**Background**

Laboratories that grow mammalian cells count them by eye under a microscope, which is slow and depends on the person. They need an automated cell counter: a benchtop fluorescence imager that reads our disposable cassette and sends count, viability and cell size to a computer. It is a premium instrument, at 800 a year.

**Goals**

- Result within 60 s, for about 50 samples a day over five years.
- At least 1.2 µl imaged in one picture.
- Two dyes, excited near 365 and 495 nm and glowing near 450 and 540 nm, plus scattered light.
- Piston driven at least 10 mm past the barrel's rim with at least 12 N; its drive then withdraws.
- Cassette seated with 5 to 15 N on its barrel; run key under 6 N.

**Constraints**

- Bench space 450 x 300 mm without cables; 450 mm headroom while loading; at most 5 kg.
- Open for loading, it withstands 5 N backwards at its top edge without tipping, and 20 N there, housing held, without breaking.
- Opening it cuts the ultraviolet without software.
- Bright rooms, 15 to 35 °C; no user focusing; no fan. Wiped with 70% ethanol. A leaking cassette must not wet optics or electronics.
- 12 V adapter (5.5 x 2.1 plug), at most 15 W; USB 2.0 type B.
- Cassette, from the chamber's centre: plate 3 mm thick, reaching 6 back, 48.5 forward and 15.5 down, lower front corner bevelled 16.5. Barrel 8 mm, axis 27 up, rim 10 back, neck bore 5. Tip 36 beyond the front edge. Chamber 0.1 deep, clear through, 6 mm square. Three printed dots code its depth. One face has a V-groove 0.5 deep, 28 forward and 13 down.
- We machine, fabricate and assemble in-house. Regular suppliers cover castings, plastics and rubber, springs, glass, optics, electronics, drives, printing and finishing.

## Design

**How much light, how much depth**

The picture comes first, because it sizes everything else. A 1/2-inch sensor is 6.4 x 4.8 mm. At 1.5 times magnification it sees 4.27 x 3.2 mm, and with the 0.1 mm chamber that is 1.37 µl. A 50 mm achromat collimates the light and a 75 mm one forms the image. Between them sits a filter that passes 450 and 540 nm.

Nobody may focus this instrument, so the whole chamber depth has to be sharp at once. An aperture of 0.2 would give 0.52 µm / 0.2² = 13 µm of depth, an eighth of the chamber, and would need a focus drive. At 0.07 the depth is about 0.1 mm. A 2.5 mm stop, 17.5 mm from the chamber, sets that. The price is less light and less resolution.

Temperature decides the material. The 44 mm between chamber and objective grows by 44 x 23e-6 x 20 K = 0.02 mm in aluminium over the brief's range. ABS would move about 0.08 mm, most of the chamber depth. The optical path is therefore aluminium, black anodised.

**Standing the cassette on edge**

From the chamber to the back of the camera is 155 mm, and the lamps take about 40 mm on the other side. With the cassette flat, that becomes a 200 mm vertical stack, and a leak would lie on the glass below the chamber. I stand the cassette on edge and lay the microscope sideways. The width allows a straight tube, so no fold mirror is needed, and liquid runs down past the windows. The slot leans 30° toward the user.

The housing becomes a drum of 95 mm radius, 380 mm long, split along the same 30° slope. A tower behind the slot holds the actuator.

**Holding the chamber in focus**

The slot is 3.3 mm wide for a 3 mm plate. That 0.3 mm of play is three chamber depths, so a plain slot cannot hold focus. A leaf spring presses the plate against a milled datum face, and its nose clicks into the cassette's groove. The leaf is 301 stainless, 9 x 0.4 mm, with 13 mm from knee to nose. Its stiffness is about 12.7 N/mm, so 0.6 mm of preload gives 7.6 N.

A narrow slot over 30 mm deep is a poor job for a long thin cutter. I split the fixture at the slot's side: the slot becomes a shallow pocket in one block, and a cover closes it. Both are milled from 6061 with round inside corners.

The heel of the cassette runs on an acetal guide. If the user presses the barrel's front end, friction at the heel can wedge the plate. At the detent, heel and front lip are 18 mm apart in height and the plate is 54.5 mm long, so it locks above a friction of 18 / 54.5 = 0.33. Dry anodised metal can reach that; acetal stays near 0.2. Even so, a push at the front end takes about double the force, so two yellow arrowheads on the floor of the loading well, one on each side of the slot, point at the barrel's middle.

**Driving the piston**

A rack or crank would need holding torque while the camera exposes. A lead screw of 0.8 mm pitch on 5 mm locks itself. Screw, rod and piston share one line, so the thrust does not tilt the carriage. For 15 N at a thread friction of 0.2 the screw needs 15 x 2.24 x 0.29 = 10 N mm; the size 11 stepper is rated at 40. The carriage travels 14 mm, of which 2 mm is clearance, so the rod goes 12 mm past the rim.

The thrust acts above the slot and rocks the cassette: 0.3 mm of play over 22 mm is 0.8°. That shifts the chamber by about 0.5 mm. The 6 mm chamber leaves 0.87 mm at each end of the field's longer side, so the picture stays inside.

A flow sensor stops the motor when the chamber is full. Three more sensors read the dots and one detects the cassette. All are dark during exposure.

**Lamps, lid and liquid**

Three LEDs shine at 30° to the axis from the far side. At the stop the middle of their direct light is 17 x tan 30° = 9.8 mm off centre, against the stop's radius of 1.25 mm. The two fluorescence lamps have 10 mm excitation filters. The LED boards stand 2 mm off the block on nylon spacers to keep their pads clear of the metal. They shed heat poorly there, so they are lit only for exposures.

A lid swings back about 152° and leans on the tower. A magnet in it closes a reed switch that carries the ultraviolet LED's own current, so raising the lid breaks the circuit directly.

Two glass windows and a clear film shut the slot off from optics and sensors. An EPDM gasket closes the joint between fixture and housing. What enters the slot leaves through the spring's bay, a steel spout and a hollow post under the base.

The open lid is a long lever, with its lip about 365 mm above the bench. A steel bar of 60 x 210 x 25 mm, 2.5 kg, lies on the floor of the housing. It adds 24.2 N x 45 mm / 365 mm = 3.0 N to the push that tips the instrument. A bar 20 mm thick would add only 2.4 N, and the instrument would tip at about 5.5 N, which is thin against the 5 N it must withstand.

**Making 800 a year**

A folded metal case would give joints and corners that are hard to wipe, and the tower and well would be many pieces. With this volume repeating each year I accept moulds for the two ABS shells and the PC-ABS lid. They need 3 mm walls (2.3 on the lid's top), draft and cored bosses; the hinge lugs need side cores. The gasket is pressed in a two-plate mould.

Tubes, spacers, pivot pins and push rod are turned, with thread reliefs and the lens seats bored in one chucking. The 3 mm chassis and motor bracket are laser-cut 5052, the bracket bent at one thickness radius. Panels and arrowheads are printed polyester, laser-cut. Motor, camera, lenses, filters, LEDs, sensors, bushes and fasteners are bought.

**Building it up**

1. Lenses, spacers and filter go into the optic tube under one ring; the camera goes on its focus tube.
2. Windows, spout, heel guide, sensor stack, spring and lamps go onto the two fixture halves, which are then sealed together. The gasket is bonded round them.
3. Microscope and actuator are added. Focus is set on the 0.635 mm thread and locked.
4. This head, the main board and the lid switch go on the chassis. Ballast and chassis go into the lower shell.
5. The upper shell gets its inserts, key board, panels and arrowheads, and closes over them with four screws from below. The lid follows with its magnet already glued in, and the two pins are pressed in last.

**Against the brief**

- Time: to be tested. The full stroke is only 17.5 turns.
- Five years at 50 a day: to be tested. The spring sees 10.8 N x 13 mm / 0.24 mm³ = 585 MPa, under half of the 1275 MPa of full-hard strip; that temper must still be specified.
- Imaged volume: met, 1.37 µl against 1.2.
- Dyes and scattered light: all three channels provided; picture quality to be tested. I estimate blur up to 13 µm, so sizing small cells is the weak point. The software must correct for it, using beads of known size measured at both faces of the chamber.
- Piston: met, 12 mm, or about 11.6 mm with the cassette rocked forward, against 10, and 15 N against 12; the rod then backs out clear of the rim. A power cut in mid-stroke traps the cassette until the actuator homes again.
- Seating: estimated at 6.3 to 11.5 N on the barrel's middle. Missed at its front end, where it is about double and can pass 15 N. The arrowheads beside the slot show the user to press the barrel's middle, but they don't lower the force at the front end. Before release they must be tried with people new to the instrument. The miss itself stays open: either the spring is changed so that the middle takes 5 to 15 / 2 = 7.5 N, or the buyer accepts the limit for the middle alone, which he has not yet done.
- Run key: about 4 N estimated, up to 4.9; to be tested.
- Space: met, 380 x 250 mm on the bench against 450 x 300, and about 370 mm high at most as the lid swings, against 450. On its way up the lid's lip reaches about 75 mm further out over the front, 325 mm in all; whether the 300 mm counts up there is a question for the buyer.
- Mass: about 4.7 kg estimated against 5, not yet shown, as the main board's parts are not drawn; to be weighed. Any excess can come off the ballast, where each 100 g costs about 0.12 N of the push that tips the instrument.
- Tipping: about 6.1 N estimated against 5, with the 25 mm bar; to be tested.
- 20 N on the raised lid: about 15 MPa estimated in the lugs; to be tested.
- Ultraviolet cut-off: provided without software, by the switch in the LED's circuit; how far the lid rises before the switch lets go is to be tested.
- Bright room: lid skirts without a seal; to be tested.
- Temperature, fixed focus: expansion is small against the depth; to be tested.
- No fan: met; heating to be tested.
- Ethanol and leaks: to be tested. The rear sockets are unsealed, and a leak drains onto the bench, which the user must wipe. The sockets need a hood or seals, and the hollow post a cup to catch the leak; neither is in the model yet.
- Power and sockets: 12 W at 12 V estimated against 15 W; to be measured. The housing has an opening for each socket; the sockets themselves, on the main board, are not drawn and must be added.
- Cost: not costed.

design.py (build123d, millimetres) builds the pieces and their assembly, and ends with product, the parts list, where each made piece names the folder of its shop programs. Its other words: bodies: what moves as one, the first standing still; joins: how the copies of a body hold; joints: a tree, each at 0 in the pose drawn; after: joints that move first; holds_by: the pair that keeps a setting, or hand, or load; stops: copies that meet at the end of a range; couples: gears, screws, belts and cables; followers: pushed along until they touch; cables: drawn only; order: each copy with the way it comes from, and how far; show: about six seconds of the product at work; comes_out: pulls right out; pushed: stays until it is moved on; bends: pressed aside as the other moves; yearly: how many are made in a year; spec: the ratings, loads, sizes and flows of such a product. Part 1 of 2:

FILE: design.py
"""Cassette image cytometer: a fixed-focus fluorescence microscope in a moulded drum."""

from functools import cache
from math import copysign, cos, radians, sin, sqrt, tan

from build123d import *


# Housing, in the seam's frame: x down the seam toward the user, y along the drum, z square to the seam
SLOPE = 30  # of seam and panels
DRUM_R, BASE_DROP, FLAT_Z = 95, 82, 80.5
LEFT_END, RIGHT_END, DOME_R, DOME_LEAN = -251, 129, 400, 8
WALL, DRAFT, EDGE_R, TOWER_EDGE_R = 3, 1, 4, 3
COLLAR_HALF, COLLAR_DRAFT = 47.5, 15
TOWER_HALF, TOWER_TAPER, TOWER_LEAN = 37, 2.7, 6
TOWER_BACK, TOWER_FRONT, CROWN_Z, SHOULDER_BACK, SHOULDER_FRONT = -124, -39.5, 114, 99, 109
TOWER_KNEE_Z, TOWER_FOOT = -41, (-88, -63)
STEP_FOOT, STEP_HEAD, STEP_Z = -99, -115, 27
SEAM_GAP, LIP_H, LIP_PLAY = 0.5, 3, 0.2
LEDGE_Z, LEDGE_R, BROW = 94.7, 8, (5, 3)
WELL_HALF, WELL_BACK, WELL_Z, WELL_SLOPE, WELL_DRAFT, WELL_R = 23, -17, 76, 9, 6, 5
GASKET_T, GASKET_GAP, GASKET_PROUD, GASKET_DEPTH, GASKET_LEAD_IN = 2.5, 2, 0.5, 3.3, 1.2  # squeezed by a fifth
PANEL_HALF, PANEL_T, PANEL_IN, PANEL_BOW, LEFT_PANEL, RIGHT_PANEL = 48, 0.2, 48.5, 3, -233, 111
MARK_L, MARK_Y = 3.5, 13.8  # on the flat of the well's floor, between the gasket and the round of the wall
FOOT_D, FOOT_H, FOOT_X, FOOT_YS = 16, 2, 38.5, (-220, 102)
BALLAST, BALLAST_Y, BALLAST_PITCH, BALLAST_HOLE_L, SINK_D = (60, 210, 25), -120, (40, 160), 10, 6.72  # 2.5 kg on the floor, against a push on the open lid
POST_X, POST_YS, POST_D, POST_BORE, POST_Z = 75, (-195, -90, 80), 13, 9, 16
DRAIN, SPOUT_D, SPOUT_WALL, SPOUT_L, SPOUT_SEAT, DRAIN_HOLE_L, SPIGOT_D, SPIGOT_H = (32, -2.5), 6, 0.5, 15, 4, 6.5, 10, 2.5  # the slot drains under the base
BOSS_D, INSERT_D, INSERT_L = 9.5, 5, 8  # the hole for the stock heat-set insert, whose knurl melts into the boss
KEY, STATUS, STATUS_SLOT = (15, 80), (-3, 80), (2, 5)
KEY_DISH_D, KEY_HOLE, KEY_PLAY, PANE_D = 22, 8, 0.3, 10
KEY_BOSSES, KEY_BOSS_D, KEY_PILOT, SWITCH_H, KEY_TRAVEL = [(KEY[0], KEY[1] + s * 13) for s in (-1, 1)], 6, 2.3, 9.5, 0.25
KEY_DISH_H = KEY_PLAY + KEY_TRAVEL  # the film, bare of adhesive here, meets the dish as the switch bottoms
KEY_BOARD_Z = FLAT_Z - PANEL_T - KEY_PLAY - SWITCH_H

# Lid, from its pivot
PIVOT, LID_OPEN, LID_PULL = (-31.5, 107.5), 151.8, 24
LID_HALF, LID_T, SKIRT_T, LID_DRAFT, LID_GAP, LID_EDGE_R, LID_LAND = 35.5, 2.3, 3, 0.7, 0.4, 0.8, 1.5
KNUCKLE_R, KNUCKLE_FROM, KNUCKLE_NOTCH = 6.6, 155, 115
LID_BENDS = [(7, 92), (18, -32), (157, -59)]  # radius and turn of each arc
HEEL, LID_WALL_X, LID_TIP_X, LID_TIP_SAG = [(-7.6, -3), (-6.3, -8.5)], 156, 174, 4
LUG_R, LUG_IN, LUG_OUT, LUG_BACK, LUG_TOE = 4, 22.5, 32, 0.8, 9
MAGNET_D, MAGNET_L, MAGNET_Z, RIB_T = 6, 10, -22, 1.2  # on the front wall, 17 from the lid switch
PIN_D, PIN_HEAD_D, PIN_HEAD_L, PIN_L, PIN_PLAY, PIN_GRIP = 4, 7.25, 3, 10.5, 0.25, 0.03  # its tip stands out of the lug, to be pushed out again
PIN_SECTION = [(0, -PIN_L), (PIN_D - 0.7, -PIN_L), (PIN_D + PIN_GRIP, 0.8 - PIN_L), (PIN_D + PIN_GRIP, 0), (PIN_HEAD_D, 0), (PIN_HEAD_D, PIN_HEAD_L - 0.3), (PIN_HEAD_D - 0.6, PIN_HEAD_L), (0, PIN_HEAD_L)]

# Chassis and boards
SHEET_T, BEND_R, CHASSIS_HALF, CHASSIS_ENDS, CHASSIS_TAIL = 3, 3, 84, (-205, 90), (-118, 28)
CHASSIS_TOP = POST_Z + SHEET_T
BOARD_T, STANDOFF_L, STANDOFF_D, CLINCH_D = 1.6, 10, 4.2, 5.4
MAIN_BACK, MAIN_NECK, MAIN_FRONT, MAIN_HALVES = -119, -82, -44, (30, 62)
MAIN_HOLES = [(x, s * y) for x, y in ((-112, 22), (-49, 57)) for s in (-1, 1)]
SOCKETS = {"USB": (-9, 13, 12), "DC": (10, 10, 12)}  # USB 2.0 type B and 5.5 x 2.1 barrel: y, width and height of each notch
PLUGS = {"motor": (-76, -34), "home": (-92, 25), "camera": (-95, -25), "sensors": (-49, -37), "key": (-66, 57), "lamps": (-49, 38), "lid": (-78, 41)}
REED, REED_AT, REED_FLANGE = (6, 23, 6), (81, 0), (8, 3)
REED_SCREWS = [(REED_AT[0] - (REED[0] + REED_FLANGE[0]) / 2, s * 7) for s in (-1, 1)]
CABLE_CLIPS, CABLE_D, BAND_T, BAND_W, BAND_REACH = [(-35, -110, 0), (-15, 62, 90)], 4, 1.2, 10, 10  # x, y and turn of each
KEY_BOARD, KEY_BOARD_AT, KEY_PLUG, LED_LEADS = (36, 36), (8, KEY[1]), (2, KEY[1] - 11), 2.54

# Optical head, from the middle of the counting chamber: x down the seam, y up out of the slot, z toward the camera
AXIS_Z, BARREL_Y = 57, 27
CASSETTE_T, CASSETTE_BACK, CASSETTE_FRONT, CASSETTE_LOW, CASSETTE_BEVEL, CASSETTE_R = 3, -6, 48.5, -15.5, 16.5, 4
RIM_X, BARREL_D, BORE_D, STEM_D, TIP_Y, TIP_L, THUMB_STROKE, CASSETTE_LIFT = -10, 8, 6, 5, 15, 36, 7, 50
PISTON_L, PISTON_HEAD_L, PISTON_WALL, PISTON_END, PISTON_PLAY = 39, 3, 0.4, 0.8, 0.1
SEAL_GRIP, BEAD_Z, BEAD_W, BEAD_LAND = 0.04, 10, 1.4, 0.2  # both seals are this tight on the diameter; the bead stays in the barrel's neck over the whole stroke
FIXTURE_BACK, NOSE_FRONT, FIXTURE_FRONT, FIXTURE_HALF, NOSE_TOP, CORNER_R = -34, -16, 58, 11, 33, 3.5
FIXTURE_LOW, DATUM_Z, SEAT_Z, SLOT_PLAY, LEAD_IN = CHASSIS_TOP - AXIS_Z, CASSETTE_T / 2, -1.8, 0.15, 1
SLOT_BACK, SLOT_FRONT, HEEL_LOW, HEEL_FLARE = CASSETTE_BACK - SLOT_PLAY, CASSETTE_FRONT + SLOT_PLAY, -20.5, 3
DATUM_LIP, COVER_LIP, NOSE_R = (CASSETTE_BACK + 2, CASSETTE_FRONT - 2), (CASSETTE_BACK, CASSETTE_FRONT), 5.5
COVER_SCREWS, COVER_SINK = [(x, y) for x, top in ((-11.5, 13.5), (53.5, 4)) for y in (top, -33.5)], 3.2
FOOT_SCREWS, BRACKET_SCREWS, EDGE_HOLE_L = [(-20.5, -6), (-20.5, 6), (47, 5)], [(-20, -7), (-20, 7)], 7.5  # x, z and y, z
DOTS, SENSORS, SENSOR_HOLE, MASK_HOLE, MASK_T = [(31.5 + 4.5 * i, -11 + 4.5 * i) for i in range(3)], [(19, -12), (19, -2)], 4.5, 7, 2
SENSOR_BAY, SENSOR_BAY_AT, SENSOR_Z, SENSOR_SCREWS, SENSOR_PLUG = (36.5, 36), (31.75, -10), 5, [(19, -22.5), (44.5, -22.5)], (34, 2)
SENSOR_FLOOR = SENSOR_Z - MASK_T - PANEL_T
TRAP, TRAP_AT, TRAP_Z = (9.5, 19), (19.25, -7), -9.5  # presence and flow sensors look past the spring, into this pocket
LEAF_X, LEAF_W, LEAF_T, LEAF_R, LEAF_HOLE, LEAF_FREE = 28, 9, 0.4, 1.6, 2.2, 3  # 7.5 N seated
LEAF_PATH = [(-32, -3.8), (-26, -3.8), (-15.7, -2.5), (-13, -1.2), (-9.3, -3)]  # y, z: root, knee, flank, nose, tail
LEAF_SCREWS, LEAF_HOLE_L, LEAF_BAY, LEAF_BAY_Y = [(LEAF_X + s * 2.2, -29.3) for s in (-1, 1)], 5.5, (LEAF_W + 2, 26), -20
LEAF_Z, PORT_D = LEAF_PATH[0][1] - LEAF_T / 2, 7
GLASS_D, GLASS_T, VIEW_D, BORE_FLOOR, WINDOW_D, LAMP_BAY, LAMP_BAY_Y, LAMP_BAY_Z = 18, 1, 9, 2.5, 15, (24, 21), -1.5, -4

# Actuator: screw, rod and piston lie in one line
STROKE, ROD_D, ROD_PLAY, ROD_TIP, BUSH_D, BUSH_L = 14, 4, 0.03, RIM_X - 2, 8, 4
BRACKET_X, BRACKET_HALF, BRACKET_FLOOR, BRACKET_TOP = -76, 18, -7, 43
MOTOR_SIDE, MOTOR_L, MOTOR_PITCH, MOTOR_PILOT, PILOT_H, MOTOR_HOLE_L, LEAD_D, LEAD, LEAD_L = 28, 32, 23, 22, 2, 2.5, 5, 0.8, 23  # NEMA 11
MOTOR_X = BRACKET_X - SHEET_T
MOTOR_SCREWS = [(BARREL_Y + s * MOTOR_PITCH / 2, t * MOTOR_PITCH / 2) for s in (-1, 1) for t in (-1, 1)]
NUT_L, YOKE_L, CARRIAGE_W, CARRIAGE_H, CARRIAGE_WALL, CLIP_D, CLIP_T, CLIP_PLAY, YOKE_FLOAT = 10, 4, 10, 14, 2, 3.2, 0.6, 0.1, 0.6
CARRIAGE_X, YOKE_X = MOTOR_X + PILOT_H, FIXTURE_BACK - STROKE - CLIP_T - CLIP_PLAY
CARRIAGE_L, CLIP_XS = YOKE_X - CARRIAGE_X, (YOKE_X - YOKE_L - CLIP_T - CLIP_PLAY, YOKE_X + CLIP_PLAY)
ROD_TAIL, GUIDE_Y, GUIDE_D, GUIDE_L, GUIDE_SEAT = CLIP_XS[0] - 1.5, 13.5, 3, 28, 7
HOME_SIZE, HOME_SLOT, HOME_Y, HOME_Z, HOME_HOLES, FLAG_T = (6, 16, 13.4), 6, 5.5, 3.5, [(9, s * 4) for s in (-1, 1)], 3
HOME_TRIP = 0.7  # before the stop: when the sensor signals, the rod is 1 clear of the cassette's rim
HOME_SCREWS = [(HOME_Y - z, HOME_Z + y) for y, z in HOME_HOLES]

# Lamps: y as in the head, x reversed, z away from the chamber
LAMP_TILT, LAMP_TURNS, FACET, LAMP_HALF, LAMP_TOP, LAMP_END = 30, (0, 180, 270), 36, 30, 10.5, 38
LAMP_SCREWS, LAMP_HOLE_L = [(s * 9, -24) for s in (-1, 1)], 8.5
LED_BOARD_D, LED_PITCH, LED_GAP, LED_HOLE_L, GLUE_PLAY = 20, 19, 2, 6.5, 0.1  # 20 mm star; the gap keeps its pads off the block
BEAM_D, EXCITER_D, EXCITER_T, EXCITER_AT, CONDENSER_D, CONDENSER_R, CONDENSER_T, CONDENSER_AT = 8.5, 10, 2, 17.5, 12, 7.75, 4.34, 23

# Microscope, 50 and 75 mm achromats for 1.5 x
LENS_D, CLEAR_D, THROAT_D, SPACER_L, FILTER_T, RING_L = 25, 23, 19, 6, 3.5, 3
STOP_D, STOP_ZS = 2.5, (17, 18)  # aperture 0.07: it flattens the field, keeps the chamber's depth sharp and bars the lamps' direct light
OBJECTIVE, TUBE_LENS = (22.88, 176.86, 10.8), (38.55, 156.09, 7.8)  # radius of crown and flint, thickness
NOSE_THREAD, RING_THREAD, C_MOUNT = (24, 1), (26.29, 0.635), (25.4, 0.794)  # M24 x 1, SM1, C-mount
TUBE_START, TUBE_STEP, TUBE_END, TUBE_DS, LENS_SEAT, SPANNER_Z, SPANNER_HOLE = 5, 40, 95, (30, 35), 43.8, 30, (4, 2.5)
FOCUS_D, FOCUS_L, FOCUS_THREAD_L, FOCUS_BORE, C_LENGTH, C_FLANGE, BACK_FOCUS, LOCK_RING = 28, 44, 24, 20, 3.8, 17.526, 69.9, (32, 3)
CAMERA_SIDE, CAMERA_L, C_RELIEF = 29, 30, 1.2

SEAM = Pos(0, 0, BASE_DROP + FOOT_H) * Rot(0, SLOPE, 0)
BASE = SEAM.inverse() * Pos(0, 0, FOOT_H)  # the underside, in the seam's frame
LID = SEAM * Pos(PIVOT[0], 0, PIVOT[1]) * Rot(0, LID_PULL, 0)
HEAD = SEAM * Pos(0, 0, AXIS_Z) * Rot(90, 0, 0)
LAMPS = HEAD * Rot(0, 180, 0)
FLIP, ALONG_X, ALONG_Y = Rot(180, 0, 0), Rot(0, 90, 0), Rot(-90, 0, 0)
UP = (Align.CENTER, Align.CENTER, Align.MIN)
DOWN = (Align.CENTER, Align.CENTER, Align.MAX)
POSTS = [(s * POST_X, y) for y in POST_YS for s in (-1, 1)]
CASE_POSTS, CHASSIS_POSTS = POSTS[:2] + POSTS[4:], POSTS[2:4]  # the middle pair holds the chassis alone
BALLAST_SCREWS = [(s * BALLAST_PITCH[0] / 2, BALLAST_Y + t * BALLAST_PITCH[1] / 2) for s in (-1, 1) for t in (-1, 1)]
CLIP_SEATS = [Pos(x, y) * Rot(0, 0, turn) for x, y, turn in CABLE_CLIPS]
CLIP_SCREWS = [tuple((seat * Pos(BAND_REACH, 0)).position)[:2] for seat in CLIP_SEATS]
CHASSIS_HOLES = [(CASE_POSTS, 4.5), ([(x, -z) for x, z in FOOT_SCREWS], 3.4), ([DRAIN], SPIGOT_D + 0.3)]
CHASSIS_SEATS, CHASSIS_THREADS = [(MAIN_HOLES, STANDOFF_D), (CHASSIS_POSTS, CLINCH_D)], [(REED_SCREWS, 3), (CLIP_SCREWS, 4)]


def slope(degrees):
    return tan(radians(degrees))


def polar(r, degrees):
    return r * cos(radians(degrees)), r * sin(radians(degrees))


def sag(radius, d=CLEAR_D):
    return radius - sqrt(radius**2 - d**2 / 4)


def rounded(centre, size, radius):
    with BuildSketch() as outline:
        with Locations(centre):
            RectangleRounded(*size, radius)
    return outline.sketch


def turned(steps):
    """A round piece along z, from the diameter and height of each corner of its section."""
    with BuildPart() as body:
        with BuildSketch(Plane.XZ):
            Polygon(*[(d / 2, z) for d, z in steps], align=None)
        revolve(axis=Axis.Z)
    return body.part


def strip(path, thickness, radius, width):
    """Sheet of that width along z, bent along a path in x and y."""
    with BuildPart() as body:
        with BuildSketch():
            with BuildLine():
                FilletPolyline(*path, radius=radius + thickness / 2)
            trace(line_width=thickness)
        extrude(amount=width / 2, both=True)
    return body.part


# ---- Housing. side is 1 above the seam and -1 below it; inset is the depth under the outer skin.
def drum(side, inset):
    with BuildPart() as body:
        with BuildSketch(Plane.XZ) as outline:
            Circle(DRUM_R - inset)
            with Locations(Pos(0, FLAT_Z - inset) if side > 0 else Rot(0, 0, 180 + SLOPE) * Pos(0, BASE_DROP - inset)):
                Rectangle(2 * DRUM_R, DRUM_R, align=(Align.CENTER, Align.MIN), mode=Mode.SUBTRACT)
            fillet([v for v in outline.vertices() if side * v.Y > 1], EDGE_R - inset)
        extrude(amount=-LEFT_END + 10, both=True)
        for centre in (LEFT_END + DOME_R, RIGHT_END - DOME_R):
            with Locations((0, centre, -side * DOME_LEAN)):
                Sphere(DOME_R - inset, mode=Mode.INTERSECT)
        fillet([e for f in body.faces().filter_by(GeomType.SPHERE) for e in f.edges()], EDGE_R - inset)
    return body.part


def collar(inset):
    """The full-round band between the two flats."""
    with BuildPart() as body:
        Cylinder(DRUM_R - inset, 4 * COLLAR_HALF, rotation=(90, 0, 0))
        for s in (-1, 1):
            split(bisect_by=Plane((0, s * (COLLAR_HALF - inset), FLAT_Z), z_dir=(0, -s, -slope(COLLAR_DRAFT))))
        if inset < TOWER_EDGE_R:
            fillet(body.edges().filter_by(GeomType.ELLIPSE), TOWER_EDGE_R - inset)
        split(bisect_by=Plane.XY.offset(FLAT_Z - 10))
    return body.part


def tower(side, inset):
    back = lambda z: (TOWER_BACK + inset + side * (z - STEP_Z) * slope(TOWER_LEAN), z)
    half = lambda x, z: TOWER_HALF - inset - side * z * slope(DRAFT) + (side < 0) * (x - STEP_FOOT) * slope(TOWER_TAPER)
    front, ledge, top, foot = TOWER_FRONT - inset, LEDGE_Z - inset, CROWN_Z + 5, TOWER_FOOT[1] + inset
    with BuildPart() as body:
        for x in (TOWER_BACK - 2, 0):
            shoulder = SHOULDER_BACK - inset + (x - back(SHOULDER_BACK)[0]) * (SHOULDER_FRONT - SHOULDER_BACK) / (front - back(SHOULDER_BACK)[0])
            shoulder = min(shoulder, CROWN_Z - inset - 1)
            with BuildSketch(Plane.YZ.offset(x)):
                with BuildLine():
                    a, b = half(x, shoulder), half(x, foot - 5)
                    Polyline((a, shoulder), (b, foot - 5), (-b, foot - 5), (-a, shoulder))
                    ThreePointArc((-a, shoulder), (0, CROWN_Z - inset), (a, shoulder))
                make_face()
        loft(ruled=True)
        with BuildSketch(Plane.XZ) as outline:
            if side > 0:
                Polygon(back(-5), (-2, -5), (-2, ledge), (front, ledge), (front, top), back(top), align=None)
                fillet(outline.vertices().sort_by_distance((front, ledge))[0], LEDGE_R + inset)
            else:
                Polygon(back(STEP_Z + 10), back(TOWER_KNEE_Z + inset / 2), (TOWER_FOOT[0] + inset / 3, foot), (-2, foot), (-2, STEP_Z + 10), align=None)
        extrude(amount=2 * TOWER_HALF, both=True, mode=Mode.INTERSECT)
        if inset < TOWER_EDGE_R:
            low, high = (0, top) if side > 0 else (foot - 1, STEP_Z + 5)
            fillet([e for e in body.edges() if e.center().X < front - 1 and low < e.center().Z < high], TOWER_EDGE_R - inset)
        if side > 0:
            with BuildSketch(Plane.XZ):  # the brow lets the open lid lean on the crown; its blend is a chamfer
                with Locations((front, CROWN_Z - inset)):
                    run, drop = (size * (1 - inset / (2 * WALL)) for size in BROW)
                    Polygon((-1.2 * run, 0.2 * drop), (0.2 * run, -1.2 * drop), (0.2 * run, 0.2 * drop), align=None)
            extrude(amount=2 * TOWER_HALF, both=True, mode=Mode.SUBTRACT)
    return body.part


def well(inset):
    """The loading well under the lid, whose floor slopes to the front"""
    floor = Plane(Pos(0, 0, WELL_Z - inset) * Rot(0, WELL_SLOPE, 0))
    with BuildPart() as body:
        with BuildSketch(Plane.XY.offset(WELL_Z - 25)):
            grow = inset - 25 * slope(WELL_DRAFT)
            with Locations((WELL_BACK - grow, 0)):
                Rectangle(DRUM_R + 30, 2 * (WELL_HALF + grow), align=(Align.MIN, Align.CENTER))
        extrude(amount=50, taper=-WELL_DRAFT)
        split(bisect_by=floor)
        fillet([e for e in body.edges() if e.center().X < DRUM_R and e.center().Z < LEDGE_Z], WELL_R + inset)
    return body.part


@cache
def skin(side, inset=0):
    with BuildPart() as body:
        add([drum(side, inset), tower(side, inset)])
        if side > 0:
            add(collar(inset))
            add(well(inset), mode=Mode.SUBTRACT)
    return body.part


def below_seam(rise=0):
    """All that lies under the stepped seam."""
    with BuildPart() as body:
        with BuildSketch(Plane.XZ):
            with Locations((rise / 2, rise)):
                Polygon((-300, STEP_Z), (-300, -200), (300, -200), (300, 0), (STEP_FOOT, 0), (STEP_HEAD, STEP_Z), align=None)
        extrude(amount=400, both=True)
    return body.part


def seam_faces(solid):
    return [f for f in (solid & below_seam()).faces().filter_by(GeomType.PLANE) if f.normal_at().Z > 0.4 and f.center().Z > -0.1]


def panel_outline(end, grow=0):
    with BuildSketch() as outline:
        with BuildLine():
            half, inner, outer = PANEL_HALF + grow, copysign(PANEL_IN - grow, end), end + copysign(grow, end)
            Polyline((half, outer), (half, inner), (-half, inner), (-half, outer))
            ThreePointArc((half, outer), (0, outer + copysign(PANEL_BOW, end)), (-half, outer))
        make_face()
        fillet(outline.vertices(), 0.5 + grow)
    return outline.sketch


LUG_FACE = Plane((0, -LUG_IN, LEDGE_Z), z_dir=(0, -1, -slope(DRAFT)))


def lugs():
    """The hinge's lugs; the open lid's knuckle lies under their eyes"""
    with BuildPart() as pair:
        with BuildSketch(Plane.XZ.offset(LUG_IN - 0.1)) as outline:
            with Locations(PIVOT):
                Circle(LUG_R)
                foot, brow = LEDGE_Z - PIVOT[1] - 1, polar(LUG_R, 30)
                Polygon((LUG_BACK, 0), (LUG_BACK, foot), (LUG_TOE, foot), (LUG_TOE, brow[1] - (LUG_TOE - brow[0]) * slope(60)), brow, align=None)
            fillet(outline.vertices().sort_by_distance((PIVOT[0] + LUG_BACK, PIVOT[1] - LUG_R))[0], 1)
        extrude(amount=LUG_OUT - LUG_IN + 0.1, taper=0.6)
        split(bisect_by=LUG_FACE)
        with Locations(Pos(PIVOT[0], 0, PIVOT[1]) * ALONG_Y):
            Hole(PIN_D / 2, LID_HALF)
        mirror(about=Plane.XZ)
    return pair.part


@cache
def upper_outside():
    with BuildPart() as body:
        add(skin(1))
        with BuildSketch(Plane.XY.offset(FLAT_Z - PANEL_T)):
            add([panel_outline(end, 0.2) for end in (LEFT_PANEL, RIGHT_PANEL)])
        extrude(amount=1, mode=Mode.SUBTRACT)
        for place, d, depth in ((KEY, KEY_DISH_D, KEY_DISH_H), (STATUS, PANE_D + 0.6, PANEL_T)):
            with Locations((*place, FLAT_Z - PANEL_T)):
                Cylinder(d / 2, depth, align=DOWN, mode=Mode.SUBTRACT)
        add(lugs())
    return body.part


def make_upper_shell():
    with BuildPart(mode=Mode.PRIVATE) as bosses:
        with Locations(*[(*p, CHASSIS_TOP) for p in CASE_POSTS]):
            Cone(BOSS_D / 2, BOSS_D / 2 + 0.9, 50, align=UP)
            Cone(INSERT_D / 2, INSERT_D / 2 - 0.9, 50, align=UP, mode=Mode.SUBTRACT)
        with Locations(*[(*p, KEY_BOARD_Z) for p in KEY_BOSSES]):
            Cone(KEY_BOSS_D / 2, KEY_BOSS_D / 2 + 0.15, 9, align=UP)
    with BuildPart() as shell:
        add(upper_outside())
        add(below_seam(SEAM_GAP), mode=Mode.SUBTRACT)
        add(skin(1, WALL) - bosses.part, mode=Mode.SUBTRACT)
        extrude(seam_faces(skin(-1, WALL / 2)), LIP_H + SEAM_GAP, dir=(0, 0, 1), mode=Mode.SUBTRACT)
        with Locations(*[(*p, CHASSIS_TOP) for p in CASE_POSTS]):
            Cylinder(INSERT_D / 2, INSERT_L, align=UP, mode=Mode.SUBTRACT)
        with Locations(*[(*p, KEY_BOARD_Z) for p in KEY_BOSSES]):
            Cylinder(KEY_PILOT / 2, 7.2, align=UP, mode=Mode.SUBTRACT)
        with BuildSketch(Plane.XY.offset(FLAT_Z - WALL - 1)):
            with Locations(KEY):
                Circle(KEY_HOLE / 2)
            with Locations(STATUS):
                Circle(3)
        extrude(amount=WALL + 2, taper=DRAFT, mode=Mode.SUBTRACT)
        with BuildSketch(Plane.XY.offset(AXIS_Z + NOSE_TOP + GASKET_GAP)):  # window for the fixture and its gasket
            with Locations(((FIXTURE_BACK + FIXTURE_FRONT) / 2, 0)):
                gap = GASKET_GAP - 0.2  # its draft adds the rest
                Rectangle(FIXTURE_FRONT - FIXTURE_BACK + 2 * gap, 2 * (FIXTURE_HALF + gap))
        extrude(amount=-35, taper=-0.6, mode=Mode.SUBTRACT)
        for y, width, height in SOCKETS.values():
            with BuildSketch(Plane.XY.offset(STEP_Z)):
                with Locations((TOWER_BACK, y)):
                    Rectangle(20, width + 0.4)
            extrude(amount=height + 1, taper=DRAFT, mode=Mode.SUBTRACT)
        with Locations(*[(PIVOT[0] + (LUG_BACK + LUG_TOE) / 2, s * (LUG_IN + LUG_OUT) / 2, LEDGE_Z - WALL - 1) for s in (-1, 1)]):  # the lugs are cored
            Cone(2.3, 1.5, 10.5, align=UP, mode=Mode.SUBTRACT)
    return shell.part


def make_well_gasket():
    """Bonded round the fixture, along the floor of the well and up its back; the shell's window slides over its chamfer"""
    room = well(-GASKET_PROUD)
    with BuildPart() as gasket:
        add(well(GASKET_DEPTH) - room)
        with Locations((FIXTURE_FRONT + GASKET_T, 0, AXIS_Z + NOSE_TOP + GASKET_T)):
            Box(100, 2 * (FIXTURE_HALF + GASKET_T), 40, align=(Align.MAX, Align.CENTER, Align.MAX), mode=Mode.INTERSECT)
        chamfer([e for e in gasket.edges() if room.distance_to(e @ 0.5) < 0.01 and (abs((e @ 0.5).Y) > FIXTURE_HALF or (e @ 0.5).X > FIXTURE_FRONT)], GASKET_LEAD_IN)
        with Locations((FIXTURE_FRONT, 0, AXIS_Z + NOSE_TOP)):
            Box(100, 2 * FIXTURE_HALF, 40, align=(Align.MAX, Align.CENTER, Align.MAX), mode=Mode.SUBTRACT)
    return gasket.part


def screw_wells(grow=0):
    """The hollow of each post, open to the underside; the last is the drain."""
    with BuildPart() as wells:
        with Locations(*[(*p, POST_Z - WALL * (not grow)) for p in (*POSTS, DRAIN)]):
            Cone(POST_BORE / 2 + grow + 1.9, POST_BORE / 2 + grow, 100, align=DOWN)
    return wells.part


@cache
def lower_outside():
    return skin(-1) - screw_wells()


@cache
def lower_moulding():
    with BuildPart() as shell:
        add(lower_outside())
        add(below_seam(), mode=Mode.INTERSECT)
        add(skin(-1, WALL), mode=Mode.SUBTRACT)
        add((screw_wells((POST_D - POST_BORE) / 2) & skin(-1, WALL / 2)) - screw_wells())
        extrude(seam_faces(skin(-1, WALL / 2 + LIP_PLAY) - skin(-1, WALL)), LIP_H, dir=(0, 0, 1))
        with Locations(*[(*p, POST_Z) for p in POSTS]):
            Hole(2.25, WALL)
        with Locations((*DRAIN, POST_Z)):  # its spigot also pilots the chassis
            Cone(SPIGOT_D / 2, SPIGOT_D / 2 - 0.3, SPIGOT_H, align=UP)
            Hole(SPOUT_D / 2 + 0.5, WALL)
        for y, width, _ in SOCKETS.values():
            with Locations((TOWER_BACK, y, STEP_Z)):
                Box(20, width + 0.4, LIP_H + 1, align=UP, mode=Mode.SUBTRACT)
    return shell.part


def make_lower_shell():
    with BuildPart() as shell:
        add(lower_moulding())
        with Locations(*[BASE * Pos(p) * FLIP for p in BALLAST_SCREWS]):
            CounterSinkHole(1.7, SINK_D / 2, WALL + 1, 90)
    return shell.part


def make_ballast():
    with BuildPart() as bar:
        with Locations((0, BALLAST_Y)):
            Box(*BALLAST, align=UP)
        with Locations(*BALLAST_SCREWS):
            Cylinder(1.5, BALLAST_HOLE_L, align=UP, mode=Mode.SUBTRACT)
    return bar.part


def make_left_panel():
    with BuildPart() as film:
        extrude(panel_outline(LEFT_PANEL), PANEL_T)
    return film.part


def make_right_panel():
    with BuildPart() as film:
        with BuildSketch():
            add(panel_outline(RIGHT_PANEL))
            with Locations(STATUS):
                SlotOverall(STATUS_SLOT[1], STATUS_SLOT[0], rotation=90, mode=Mode.SUBTRACT)
        extrude(amount=PANEL_T)
    return film.part


def make_lamp_window():
    """Clear film under the panel's slot, which keeps cleaning liquid off the key board."""
    return make_disc(PANE_D, PANEL_T)


def make_press_mark():
    """An arrowhead on each side of the slot points at the barrel's middle, where the cassette is to be pressed."""
    with BuildPart() as film:
        with BuildSketch() as outline:
            Polygon((0, 0), (MARK_L, -MARK_L), (MARK_L, MARK_L), align=None)
            fillet(outline.vertices(), 0.5)
        extrude(amount=PANEL_T)
    return film.part


# ---- Lid: its own z is the pull of its mould, along its front wall
LID_SIDE = Plane.XZ.rotated((0, -LID_PULL, 0))
MAGNET_X = LID_WALL_X - SKIRT_T + (60 - MAGNET_Z) * slope(LID_DRAFT) - MAGNET_D / 2


def lid_top(inset=0):
    """The curve from the knuckle to the lip."""
    with BuildLine() as top:
        arc = JernArc(polar(KNUCKLE_R - inset, KNUCKLE_FROM), polar(1, KNUCKLE_FROM - 90), KNUCKLE_R - inset, 30 - KNUCKLE_FROM)
        for radius, turn in LID_BENDS:
            arc = JernArc(arc @ 1, arc % 1, radius + copysign(inset, turn), turn)
    return Wire(top.edges())


@cache
def lid_outline():
    top, under, centre = lid_top(), lid_top(LID_T), -Vector(PIVOT)
    wall = Axis((*polar(LID_WALL_X, -LID_PULL), 0), (*polar(1, 90 - LID_PULL - LID_DRAFT), 0))
    with BuildSketch() as outline:
        with BuildLine():
            add(top)
            root = under.edges().sort_by(SortBy.LENGTH)[-1].intersect(wall)[0]
            rest = max(Edge.make_circle(DRUM_R, Plane(centre)).intersect(wall), key=lambda v: v.Y)
            Line(top @ 1, under @ 1)
            RadiusArc(under @ 1, root, LID_T - LID_BENDS[-1][0])
            Line(root, rest)
            skirt = TangentArc(centre + (0, DRUM_R + LID_GAP), rest, tangent=(1, 0))
            sole = Line(skirt @ 0, (1, (skirt @ 0).Y))
            Spline(top @ 0, *HEEL, sole @ 1, tangents=(-(top % 0), (1, 0)))
        make_face()
    return outline.sketch


@cache
def lid_outside():
    with BuildPart() as body:
        with BuildSketch(Plane.XY.offset(60)):
            with BuildLine():
                half, side = LID_HALF - 60 * slope(LID_DRAFT), LID_TIP_X - LID_TIP_SAG
                Polyline((side, half), (-20, half), (-20, -half), (side, -half))
                ThreePointArc((side, half), (LID_TIP_X, 0), (side, -half))
            make_face()
        extrude(amount=-120, taper=-LID_DRAFT)
        with BuildSketch(LID_SIDE):
            add(lid_outline())
        extrude(amount=2 * LID_HALF, both=True, mode=Mode.INTERSECT)
        fillet(body.edges().sort_by(SortBy.LENGTH)[-2:], LID_EDGE_R)
        split(bisect_by=Plane.XY.offset(body.vertices().sort_by(Axis.Z)[0].Z + LID_LAND))  # blunts the foot of the front wall
    return body.part


@cache
def lid_moulding():
    with BuildPart(mode=Mode.PRIVATE) as room:
        with BuildSketch(Plane.XY.offset(60)):
            with Locations((LID_WALL_X - SKIRT_T, 0)):
                Rectangle(200, 2 * (LID_HALF - SKIRT_T - 60 * slope(LID_DRAFT)), align=(Align.MAX, Align.CENTER))
        extrude(amount=-120, taper=-LID_DRAFT)
        with BuildSketch(LID_SIDE):
            with BuildLine():
                under = lid_top(LID_T)
                add(under)
                Polyline(under @ 1, (120, -130), (-20, -20), polar(20, KNUCKLE_FROM), under @ 0)
            make_face()
        extrude(amount=2 * LID_HALF, both=True, mode=Mode.INTERSECT)
        with BuildSketch(Plane.XY.offset(MAGNET_Z - MAGNET_D / 2 - 0.5)):  # two ribs hold the magnet
            with Locations((MAGNET_X - MAGNET_D / 2, 0)), GridLocations(0, MAGNET_L + RIB_T + 0.2, 1, 2):
                Rectangle(2 * MAGNET_D, RIB_T, align=(Align.MIN, Align.CENTER))
        extrude(amount=50, taper=-0.5, mode=Mode.SUBTRACT)
    with BuildPart() as lid:
        add(lid_outside())
        add(room.part, mode=Mode.SUBTRACT)
        with BuildSketch(LID_SIDE.offset(LUG_IN - 0.5)):  # the knuckle clears the lugs
            Polygon((0, 0), polar(10, KNUCKLE_NOTCH), polar(10, KNUCKLE_FROM + 5), align=None)
        notch = extrude(amount=LID_HALF - SKIRT_T - LUG_IN + 0.3, mode=Mode.SUBTRACT)
        mirror(notch, about=Plane.XZ, mode=Mode.SUBTRACT)
    return lid.part


def make_lid():
    with BuildPart() as lid:
        add(lid_moulding())
        Cylinder((PIN_HEAD_D + PIN_PLAY) / 2, 3 * LID_HALF, rotation=(90, 0, 0), mode=Mode.SUBTRACT)
    return lid.part


def make_pivot_pin():
    """The head is the journal; the knurl of the shank is not drawn"""
    return turned(PIN_SECTION)


# ---- Chassis and boards
def tee(back, neck, front, tail_half, ends, radius):
    """A plate with a tail that reaches into the tower."""
    with BuildSketch() as outline:
        Polygon((back, -tail_half), (neck, -tail_half), (neck, ends[0]), (front, ends[0]), (front, ends[1]), (neck, ends[1]), (neck, tail_half), (back, tail_half), align=None)
        fillet(outline.vertices(), radius)
    return outline.sketch


def chassis_outline():
    return tee(CHASSIS_TAIL[0], -CHASSIS_HALF, CHASSIS_HALF, CHASSIS_TAIL[1], CHASSIS_ENDS, 5)


def make_chassis():
    with BuildPart() as plate:
        extrude(chassis_outline(), SHEET_T)
        for places, d in CHASSIS_HOLES + CHASSIS_SEATS + CHASSIS_THREADS:
            with Locations(*places):
                Hole(d / 2)
    return plate.part


def board(outline, holes, d, thickness=BOARD_T):
    with BuildPart() as card:
        extrude(outline, thickness)
        with Locations(*holes):
            Hole(d / 2)
    return card.part


def main_outline():
    return tee(MAIN_BACK, MAIN_NECK, MAIN_FRONT, MAIN_HALVES[0], (-MAIN_HALVES[1], MAIN_HALVES[1]), 2)


def key_outline():
    return rounded(KEY_BOARD_AT, KEY_BOARD, 2)


def sensor_outline(side=1):
    """side is -1 for the board, which lies face down."""
    return rounded((SENSOR_BAY_AT[0], side * SENSOR_BAY_AT[1]), (SENSOR_BAY[0] - 1, SENSOR_BAY[1] - 1), CORNER_R)


def make_main_board():
    return board(main_outline(), MAIN_HOLES, 3.2)


def make_key_board():
    with BuildPart() as card:
        add(board(key_outline(), KEY_BOSSES, 3.2))
        with Locations(STATUS), GridLocations(LED_LEADS, 0, 2, 1):
            Hole(0.45)
    return card.part


def make_sensor_board():
    return board(sensor_outline(-1), [(x, -y) for x, y in SENSOR_SCREWS], 2.7)


def make_sensor_window():
    """Clear film stuck on the floor of the bay, which shuts the sensors off from the slot."""
    return board(sensor_outline(), SENSOR_SCREWS, 2.7, PANEL_T)


def make_sensor_mask():
    """Presses the film down, screens the sensors and keeps their board off the metal."""
    with BuildPart() as mask:
        add(board(sensor_outline(), SENSOR_SCREWS, 2.7, MASK_T))
        with BuildSketch():
            SlotCenterPoint(DOTS[1], DOTS[2], MASK_HOLE)
            with Locations(*SENSORS):
                Circle(MASK_HOLE / 2)
        extrude(amount=MASK_T, mode=Mode.SUBTRACT)
    return mask.part


# ---- Cassette fixture
def deck(x):
    """The fixture's top edge, flush with the floor of the well."""
    return x, WELL_Z - AXIS_Z - x * slope(WELL_SLOPE)


def fixture_outline():
    with BuildSketch() as outline:
        Polygon((FIXTURE_BACK, FIXTURE_LOW), (FIXTURE_FRONT, FIXTURE_LOW), deck(FIXTURE_FRONT), deck(NOSE_FRONT), (NOSE_FRONT, NOSE_TOP), (FIXTURE_BACK, NOSE_TOP), align=None)
        fillet(outline.vertices().sort_by_distance(deck(NOSE_FRONT))[0], NOSE_R)
    return outline.sketch


def cassette_outline(play, top):
    """The plate with its bevelled corner, which keys it in the slot."""
    back, front = CASSETTE_BACK - play, CASSETTE_FRONT + play
    with BuildSketch() as outline:
        Polygon((back, top), (back, CASSETTE_LOW), (front - CASSETTE_BEVEL + play, CASSETTE_LOW), (front, CASSETTE_LOW + CASSETTE_BEVEL - play), (front, top), align=None)
        fillet(outline.vertices().sort_by(Axis.Y)[:3], CASSETTE_R - play)
    return outline.sketch


def lead_in_line(start, end):
    """Half a millimetre outside the deck, where the point of the chamfer runs."""
    return [Vector(deck(x)) + polar(0.5, 90 - WELL_SLOPE) for x in (start, end)]


def lead_in(z, way, ends):
    """The chamfer along one lip of the slot, whose face at z is backed by metal toward way."""
    a, b = lead_in_line(*ends)
    with BuildPart() as chamfer_cut:
        for depth, half in ((LEAD_IN + 0.3, 0.2), (0, LEAD_IN + 0.5)):
            with BuildSketch(Plane.XY.offset(z + way * depth)):
                SlotCenterPoint((a + b) / 2, b, 2 * half)
        loft()
    return chamfer_cut.part


def heel_pocket():
    width, length = SLOT_BACK + 0.1 - NOSE_FRONT, NOSE_TOP - HEEL_LOW
    return rounded((NOSE_FRONT + width / 2, HEEL_LOW + length / 2), (width, length), CORNER_R)


FRONT_LIP = Vector(deck(SLOT_FRONT)) - (0, LEAD_IN)  # foot of the chamfer on the slot's front wall
PORT = (DRAIN[0], FIXTURE_LOW + SPOUT_SEAT + PORT_D / 2)  # joins the low corner of the spring's bay to the drain


def make_fixture():
    with BuildPart() as block:
        extrude(fixture_outline(), FIXTURE_HALF, both=True)
        with Locations((NOSE_FRONT, 0, SEAT_Z)):  # seat of the cover
            Box(100, 100, FIXTURE_HALF, align=(Align.MIN, Align.CENTER, Align.MAX), mode=Mode.SUBTRACT)
        with BuildSketch(Plane.XY.offset(SEAT_Z)):
            add([cassette_outline(SLOT_PLAY, NOSE_TOP), heel_pocket()])
            with Locations((SLOT_BACK, CASSETTE_LOW)):
                Rectangle(CASSETTE_R, CASSETTE_R, align=(Align.MIN, Align.MIN))
            with Locations(FRONT_LIP):
                Polygon((0, 0), (3, 3), (0, 3), align=None)
            with Locations(PORT):
                Circle(PORT_D / 2)
        extrude(amount=DATUM_Z - SEAT_Z, mode=Mode.SUBTRACT)
        add(lead_in(DATUM_Z, 1, DATUM_LIP), mode=Mode.SUBTRACT)
        with Locations((0, 0, BORE_FLOOR)):
            Cylinder(NOSE_THREAD[0] / 2, FIXTURE_HALF, align=UP, mode=Mode.SUBTRACT)
        with BuildSketch(Plane.XY.offset(SENSOR_FLOOR)):
            add(rounded(SENSOR_BAY_AT, SENSOR_BAY, CORNER_R))
        extrude(amount=FIXTURE_HALF, mode=Mode.SUBTRACT)
        for places, d in (([(0, 0)], VIEW_D), (DOTS + SENSORS, SENSOR_HOLE), (COVER_SCREWS, 3), (SENSOR_SCREWS, 2.5)):
            with Locations(*places):
                Hole(d / 2)
        for y, d, depth in ((BARREL_Y, BUSH_D, NOSE_FRONT - FIXTURE_BACK + NOSE_R), (GUIDE_Y, GUIDE_D, GUIDE_SEAT + 1)):
            with Locations(Pos(FIXTURE_BACK, y) * ALONG_X):
                Cylinder(d / 2, depth, align=UP, mode=Mode.SUBTRACT)
        with Locations(*[Pos(FIXTURE_BACK, y, z) * ALONG_X for y, z in BRACKET_SCREWS], *[Pos(x, FIXTURE_LOW, z) * ALONG_Y for x, z in FOOT_SCREWS]):
            Cylinder(1.5, EDGE_HOLE_L, align=UP, mode=Mode.SUBTRACT)
        with Locations(Pos(DRAIN[0], FIXTURE_LOW, -DRAIN[1]) * ALONG_Y):
            d = SPOUT_D + GLUE_PLAY
            add(turned([(0, 0), (d, 0), (d, DRAIN_HOLE_L), (0, DRAIN_HOLE_L + d / 2 / slope(59))]), mode=Mode.SUBTRACT)
    return block.part


def heel_outline():
    with BuildSketch() as outline:
        low = HEEL_LOW + 0.1
        Polygon((NOSE_FRONT, low), (SLOT_BACK, low), Vector(deck(SLOT_BACK)) - (0, HEEL_FLARE), deck(SLOT_BACK - HEEL_FLARE), deck(NOSE_FRONT), align=None)
        fillet(outline.vertices().sort_by(Axis.Y)[:2], CORNER_R)
    return outline.sketch


def make_heel_guide():
    """The slot's flared back wall, of acetal: on metal the cassette's heel would lock under a push at the barrel's front."""
    return board(heel_outline(), COVER_SCREWS[:1], 3.4, DATUM_Z - SEAT_Z)


def make_slot_window():
    """One on each side of the chamber keeps liquid off the microscope and the lamps."""
    return make_disc(GLASS_D, GLASS_T)


def make_drain_spout():
    return sleeve(SPOUT_D, SPOUT_D - 2 * SPOUT_WALL, SPOUT_L)


def cover_outline():
    with BuildSketch() as outline:
        Polygon((NOSE_FRONT, FIXTURE_LOW), (FIXTURE_FRONT, FIXTURE_LOW), deck(FIXTURE_FRONT), deck(NOSE_FRONT), align=None)
    return outline.sketch


def leaf_bay():
    return rounded((LEAF_X, LEAF_BAY_Y), LEAF_BAY, 2.2)


def light_trap():
    return rounded(TRAP_AT, TRAP, 2.2)


def lamp_bay():
    """The lamp block covers all of it."""
    return rounded((0, LAMP_BAY_Y), LAMP_BAY, 8)


def make_fixture_cover():
    with BuildPart() as cover:
        with BuildSketch(Plane.XY.offset(-FIXTURE_HALF)):
            add(cover_outline())
        extrude(amount=FIXTURE_HALF + SEAT_Z)
        add(lead_in(SEAT_Z, -1, COVER_LIP), mode=Mode.SUBTRACT)
        for outline, floor, way in ((leaf_bay(), LEAF_Z, 1), (light_trap(), TRAP_Z, 1), (lamp_bay(), LAMP_BAY_Z, -1)):
            extrude(Pos(0, 0, floor) * outline, way * FIXTURE_HALF, mode=Mode.SUBTRACT)
        with Locations((0, 0, SEAT_Z)):
            CounterBoreHole(WINDOW_D / 2, GLASS_D / 2 + GLUE_PLAY, GLASS_T + GLUE_PLAY)
        with Locations(*[(*p, LEAF_Z) for p in LEAF_SCREWS]):
            Hole(1, LEAF_HOLE_L)
        with Locations(*[Pos(*p, -FIXTURE_HALF) * FLIP for p in COVER_SCREWS], *[(*p, SEAT_Z) for p in LAMP_SCREWS]):
            CounterBoreHole(1.7, 3, COVER_SINK, FIXTURE_HALF)
    return cover.part


def make_clamp_spring():
    """Presses the cassette on the datum face and clicks into its groove. It is rooted below the slot, so a pull eases it. x, y are the head's y, z."""
    with BuildPart() as leaf:
        add(strip(LEAF_PATH, LEAF_T, LEAF_R, LEAF_W))
        with Locations(*[Pos(y, LEAF_Z, x - LEAF_X) * ALONG_Y for x, y in LEAF_SCREWS]):
            Cylinder(LEAF_HOLE / 2, 2, mode=Mode.SUBTRACT)
    return leaf.part


# ---- Actuator
BRACKET_PATH = [(FIXTURE_BACK - SHEET_T / 2, FIXTURE_LOW + 1), (FIXTURE_BACK - SHEET_T / 2, BRACKET_FLOOR), (BRACKET_X - SHEET_T / 2, BRACKET_FLOOR), (BRACKET_X - SHEET_T / 2, BRACKET_TOP)]
BRACKET_HOLES = [(FIXTURE_BACK, BRACKET_SCREWS, 3.4), (BRACKET_X, MOTOR_SCREWS, 3), (BRACKET_X, [(BARREL_Y, 0)], MOTOR_PILOT + 0.3)]


def make_motor_bracket():
    with BuildPart() as bracket:
        add(strip(BRACKET_PATH, SHEET_T, BEND_R, 2 * BRACKET_HALF))
        for x, places, d in (*BRACKET_HOLES, (BRACKET_X, HOME_SCREWS, 3)):
            with Locations(*[Pos(x, y, z) * ALONG_X for y, z in places]):
                Hole(d / 2, SHEET_T)
    return bracket.part

def carriage_outline():
    """Nut and yoke, the leg that rides on the guide pin, and the flag, which cuts the beam in the middle of the home sensor."""
    top, leg, flag, tip = CARRIAGE_H / 2, CARRIAGE_L - YOKE_L, HOME_Y - BARREL_Y, BRACKET_X + HOME_SIZE[0] / 2 - HOME_TRIP - CARRIAGE_X
    with BuildSketch() as outline:
        Polygon((0, top), (0, -top), (leg, -top), (leg, flag + FLAG_T / 2), (tip, flag + FLAG_T / 2), (tip, flag - FLAG_T / 2), (CARRIAGE_L, flag - FLAG_T / 2), (CARRIAGE_L, top), align=None)
        fillet(outline.vertices().group_by(Axis.X)[-2], CORNER_R)
    return outline.sketch


def carriage_window():
    """Room for the screw's tip and the rod's tail."""
    length = CARRIAGE_L - YOKE_L - NUT_L
    return rounded((NUT_L + length / 2, 0), (length, CARRIAGE_H - 2 * CARRIAGE_WALL), 1.6)


YOKE_HOLES = [(0, ROD_D + 2 * YOKE_FLOAT), (GUIDE_Y - BARREL_Y, GUIDE_D + 2 * YOKE_FLOAT)]  # rod and pin float, as a bent bracket places the screw


def make_carriage():
    with BuildPart() as carriage:
        extrude(carriage_outline(), CARRIAGE_W / 2, both=True)
        extrude(carriage_window(), CARRIAGE_W, both=True, mode=Mode.SUBTRACT)
        with Locations(ALONG_X):
            Hole(LEAD_D / 2, NUT_L)
        for y, d in YOKE_HOLES:
            with Locations(Pos(CARRIAGE_L, y) * ALONG_X):
                Hole(d / 2, YOKE_L + 1)
    return carriage.part


def rod_section(d=ROD_D - ROD_PLAY):
    length = ROD_TIP - ROD_TAIL
    grooves = [corner for x in CLIP_XS for z in [x - ROD_TAIL - 0.025] for corner in ((d, z), (CLIP_D, z), (CLIP_D, z + CLIP_T + 0.05), (d, z + CLIP_T + 0.05))]
    return [(0, 0), (d - 0.8, 0), (d, 0.4), *grooves, (d, length - 0.4), (d - 0.8, length), (0, length)]


def make_push_rod():
    return turned(rod_section())


# ---- Lamps
def lamp(turn, distance=0):
    return Rot(0, 0, turn) * Rot(0, LAMP_TILT, 0) * Pos(0, 0, distance)


def lamp_outline():
    return rounded((0, (LAMP_TOP - LAMP_HALF) / 2), (2 * LAMP_HALF, LAMP_HALF + LAMP_TOP), 3)


def make_lamp_block():
    with BuildPart() as block:
        with BuildSketch(Plane.XY.offset(FIXTURE_HALF)):
            add(lamp_outline())
        extrude(amount=LAMP_END - FIXTURE_HALF)
        for turn in LAMP_TURNS:
            split(bisect_by=Plane(lamp(turn, FACET)), keep=Keep.BOTTOM)
            with Locations(lamp(turn, FACET)):
                for d, floor in ((BEAM_D, 0), (EXCITER_D + GLUE_PLAY, EXCITER_AT), (CONDENSER_D + GLUE_PLAY, CONDENSER_AT)):
                    Hole(d / 2, FACET - floor)
                with GridLocations(LED_PITCH, 0, 2, 1):
                    Hole(1.5, LED_HOLE_L)
        with Locations(*[(*p, FIXTURE_HALF) for p in LAMP_SCREWS]):
            Cylinder(1.5, LAMP_HOLE_L, align=UP, mode=Mode.SUBTRACT)
    return block.part


# ---- Microscope: each face of the stack bears at the clear diameter
OBJECTIVE_Z = LENS_SEAT - sag(OBJECTIVE[1])
SPACER_Z = OBJECTIVE_Z + OBJECTIVE[2] - sag(OBJECTIVE[0])
FILTER_Z = SPACER_Z + SPACER_L
TUBE_LENS_Z = FILTER_Z + FILTER_T + SPACER_L - sag(TUBE_LENS[0]) + TUBE_LENS[2]
RING_Z = TUBE_LENS_Z - sag(TUBE_LENS[1])
CAMERA_Z = TUBE_LENS_Z + BACK_FOCUS - C_FLANGE
RING_THREAD_Z = round(RING_Z) - 1
TUBE_OUTSIDE = [(NOSE_THREAD[0] - 1.6, TUBE_START), (NOSE_THREAD[0], TUBE_START + 0.8), (NOSE_THREAD[0], FIXTURE_HALF - 2), (NOSE_THREAD[0] - 1.5, FIXTURE_HALF - 2), (NOSE_THREAD[0] - 1.5, FIXTURE_HALF),
                (TUBE_DS[0], FIXTURE_HALF), (TUBE_DS[0], TUBE_STEP), (TUBE_DS[1], TUBE_STEP + 2.5), (TUBE_DS[1], TUBE_END - 0.5), (TUBE_DS[1] - 1, TUBE_END)]


def tube_inside(thread_d=RING_THREAD[0]):
    bore = LENS_D + 0.1
    return [(RING_THREAD[0] + 0.3, TUBE_END), (thread_d, TUBE_END - (RING_THREAD[0] + 0.3 - thread_d) / 2), (thread_d, RING_THREAD_Z), (bore, RING_THREAD_Z),
            (bore, LENS_SEAT), (CLEAR_D, LENS_SEAT), (CLEAR_D, LENS_SEAT - 2), (THROAT_D, LENS_SEAT - 2)]


def make_optic_tube():
    with BuildPart() as tube:
        stop = [(THROAT_D, STOP_ZS[1]), (STOP_D, STOP_ZS[1]), (STOP_D, STOP_ZS[0]), (THROAT_D, STOP_ZS[0])]
        add(turned([*TUBE_OUTSIDE, *tube_inside(), *stop, (THROAT_D, TUBE_START)]))
        with Locations(*[Rot(0, 0, turn) * Pos(TUBE_DS[0] / 2, 0, SPANNER_Z) * ALONG_X for turn in (0, 180)]):  # for a pin spanner
            Hole(SPANNER_HOLE[0] / 2, SPANNER_HOLE[1])
    return tube.part


FOCUS_THREAD_Z = FOCUS_THREAD_L - FOCUS_L


def make_focus_tube():
    """Screws in the optic tube's SM1 thread, 0.635 a turn, and is locked by a ring; its end is a C-mount male thread."""
    d, c, relief = RING_THREAD[0], C_MOUNT[0], FOCUS_THREAD_Z + C_RELIEF
    return turned([(FOCUS_BORE, -FOCUS_L), (d - 1, -FOCUS_L), (d, 0.5 - FOCUS_L), (d, FOCUS_THREAD_Z), (d - C_RELIEF, FOCUS_THREAD_Z), (d - C_RELIEF, relief), (FOCUS_D, relief), (FOCUS_D, 0),
                   (c - C_RELIEF, 0), (c - C_RELIEF, C_RELIEF), (c, C_RELIEF), (c, C_LENGTH - 0.5), (c - 1, C_LENGTH), (FOCUS_BORE, C_LENGTH)])


def sleeve(outer, inner, length):
    return turned([(inner, 0), (outer, 0), (outer, length), (inner, length)])


def make_lens_spacer():
    return sleeve(LENS_D, CLEAR_D, SPACER_L)


# ---- Bought pieces
def make_lens(d, top_r, low_r, thickness):
    """Its lower vertex is the origin; low_r is None for a flat face. A doublet is one solid"""
    with BuildPart() as lens:
        Cylinder(d / 2, thickness, align=UP)
        for centre, radius in [(thickness - top_r, top_r)] + [(low_r, low_r)] * bool(low_r):
            with Locations((0, 0, centre)):
                Sphere(radius, mode=Mode.INTERSECT)
    return lens.part


def make_disc(d, thickness):
    return turned([(0, 0), (d, 0), (d, thickness), (0, thickness)])


def make_screw(d, length, head_d, head_h, key=0):
    """A socket cap screw with that key, or else a pan head with a cross recess."""
    with BuildPart() as screw:
        Cylinder(head_d / 2, head_h, align=UP)
        fillet(screw.edges().sort_by(Axis.Z)[-1], head_h * (0.1 if key else 0.5))
        Cylinder(d / 2, length, align=DOWN)
        with BuildSketch(Plane.XY.offset(head_h)):
            if key:
                RegularPolygon(key / 2, 6, major_radius=False)
            else:
                with PolarLocations(0, 2, angular_range=180):
                    Rectangle(0.8 * d, 0.2 * d)
        extrude(amount=-head_h / 2, mode=Mode.SUBTRACT)
    return screw.part


def make_e_clip():
    with BuildPart() as clip:
        add(sleeve(7, CLIP_D, CLIP_T))
        Box(2.7, 7, 2, align=(Align.CENTER, Align.MAX, Align.CENTER), mode=Mode.SUBTRACT)
    return clip.part


def make_motor():
    with BuildPart() as motor:
        Box(MOTOR_SIDE, MOTOR_SIDE, MOTOR_L, align=DOWN)
        chamfer(motor.edges().filter_by(Axis.Z), 2)
        Cylinder(MOTOR_PILOT / 2, PILOT_H, align=UP)
        with Locations((0, 0, PILOT_H)):
            Hole(LEAD_D / 2 + 0.05, 12)
        with GridLocations(MOTOR_PITCH, MOTOR_PITCH, 2, 2):
            Hole(1.25, MOTOR_HOLE_L)
    return motor.part


def make_lead_screw():
    return turned([(0, -10), (LEAD_D, -10), (LEAD_D, LEAD_L - 0.5), (LEAD_D - 1, LEAD_L), (0, LEAD_L)])


def make_home_sensor():
    with BuildPart() as sensor:
        with Locations((0, -HOME_SLOT / 2)):
            Box(*HOME_SIZE, align=(Align.MIN, Align.MIN, Align.CENTER))
        Box(20, HOME_SLOT, HOME_SLOT, mode=Mode.SUBTRACT)
        with Locations(*[Pos(0, y, z) * ALONG_X for y, z in HOME_HOLES]):
            Hole(1.6)
    return sensor.part
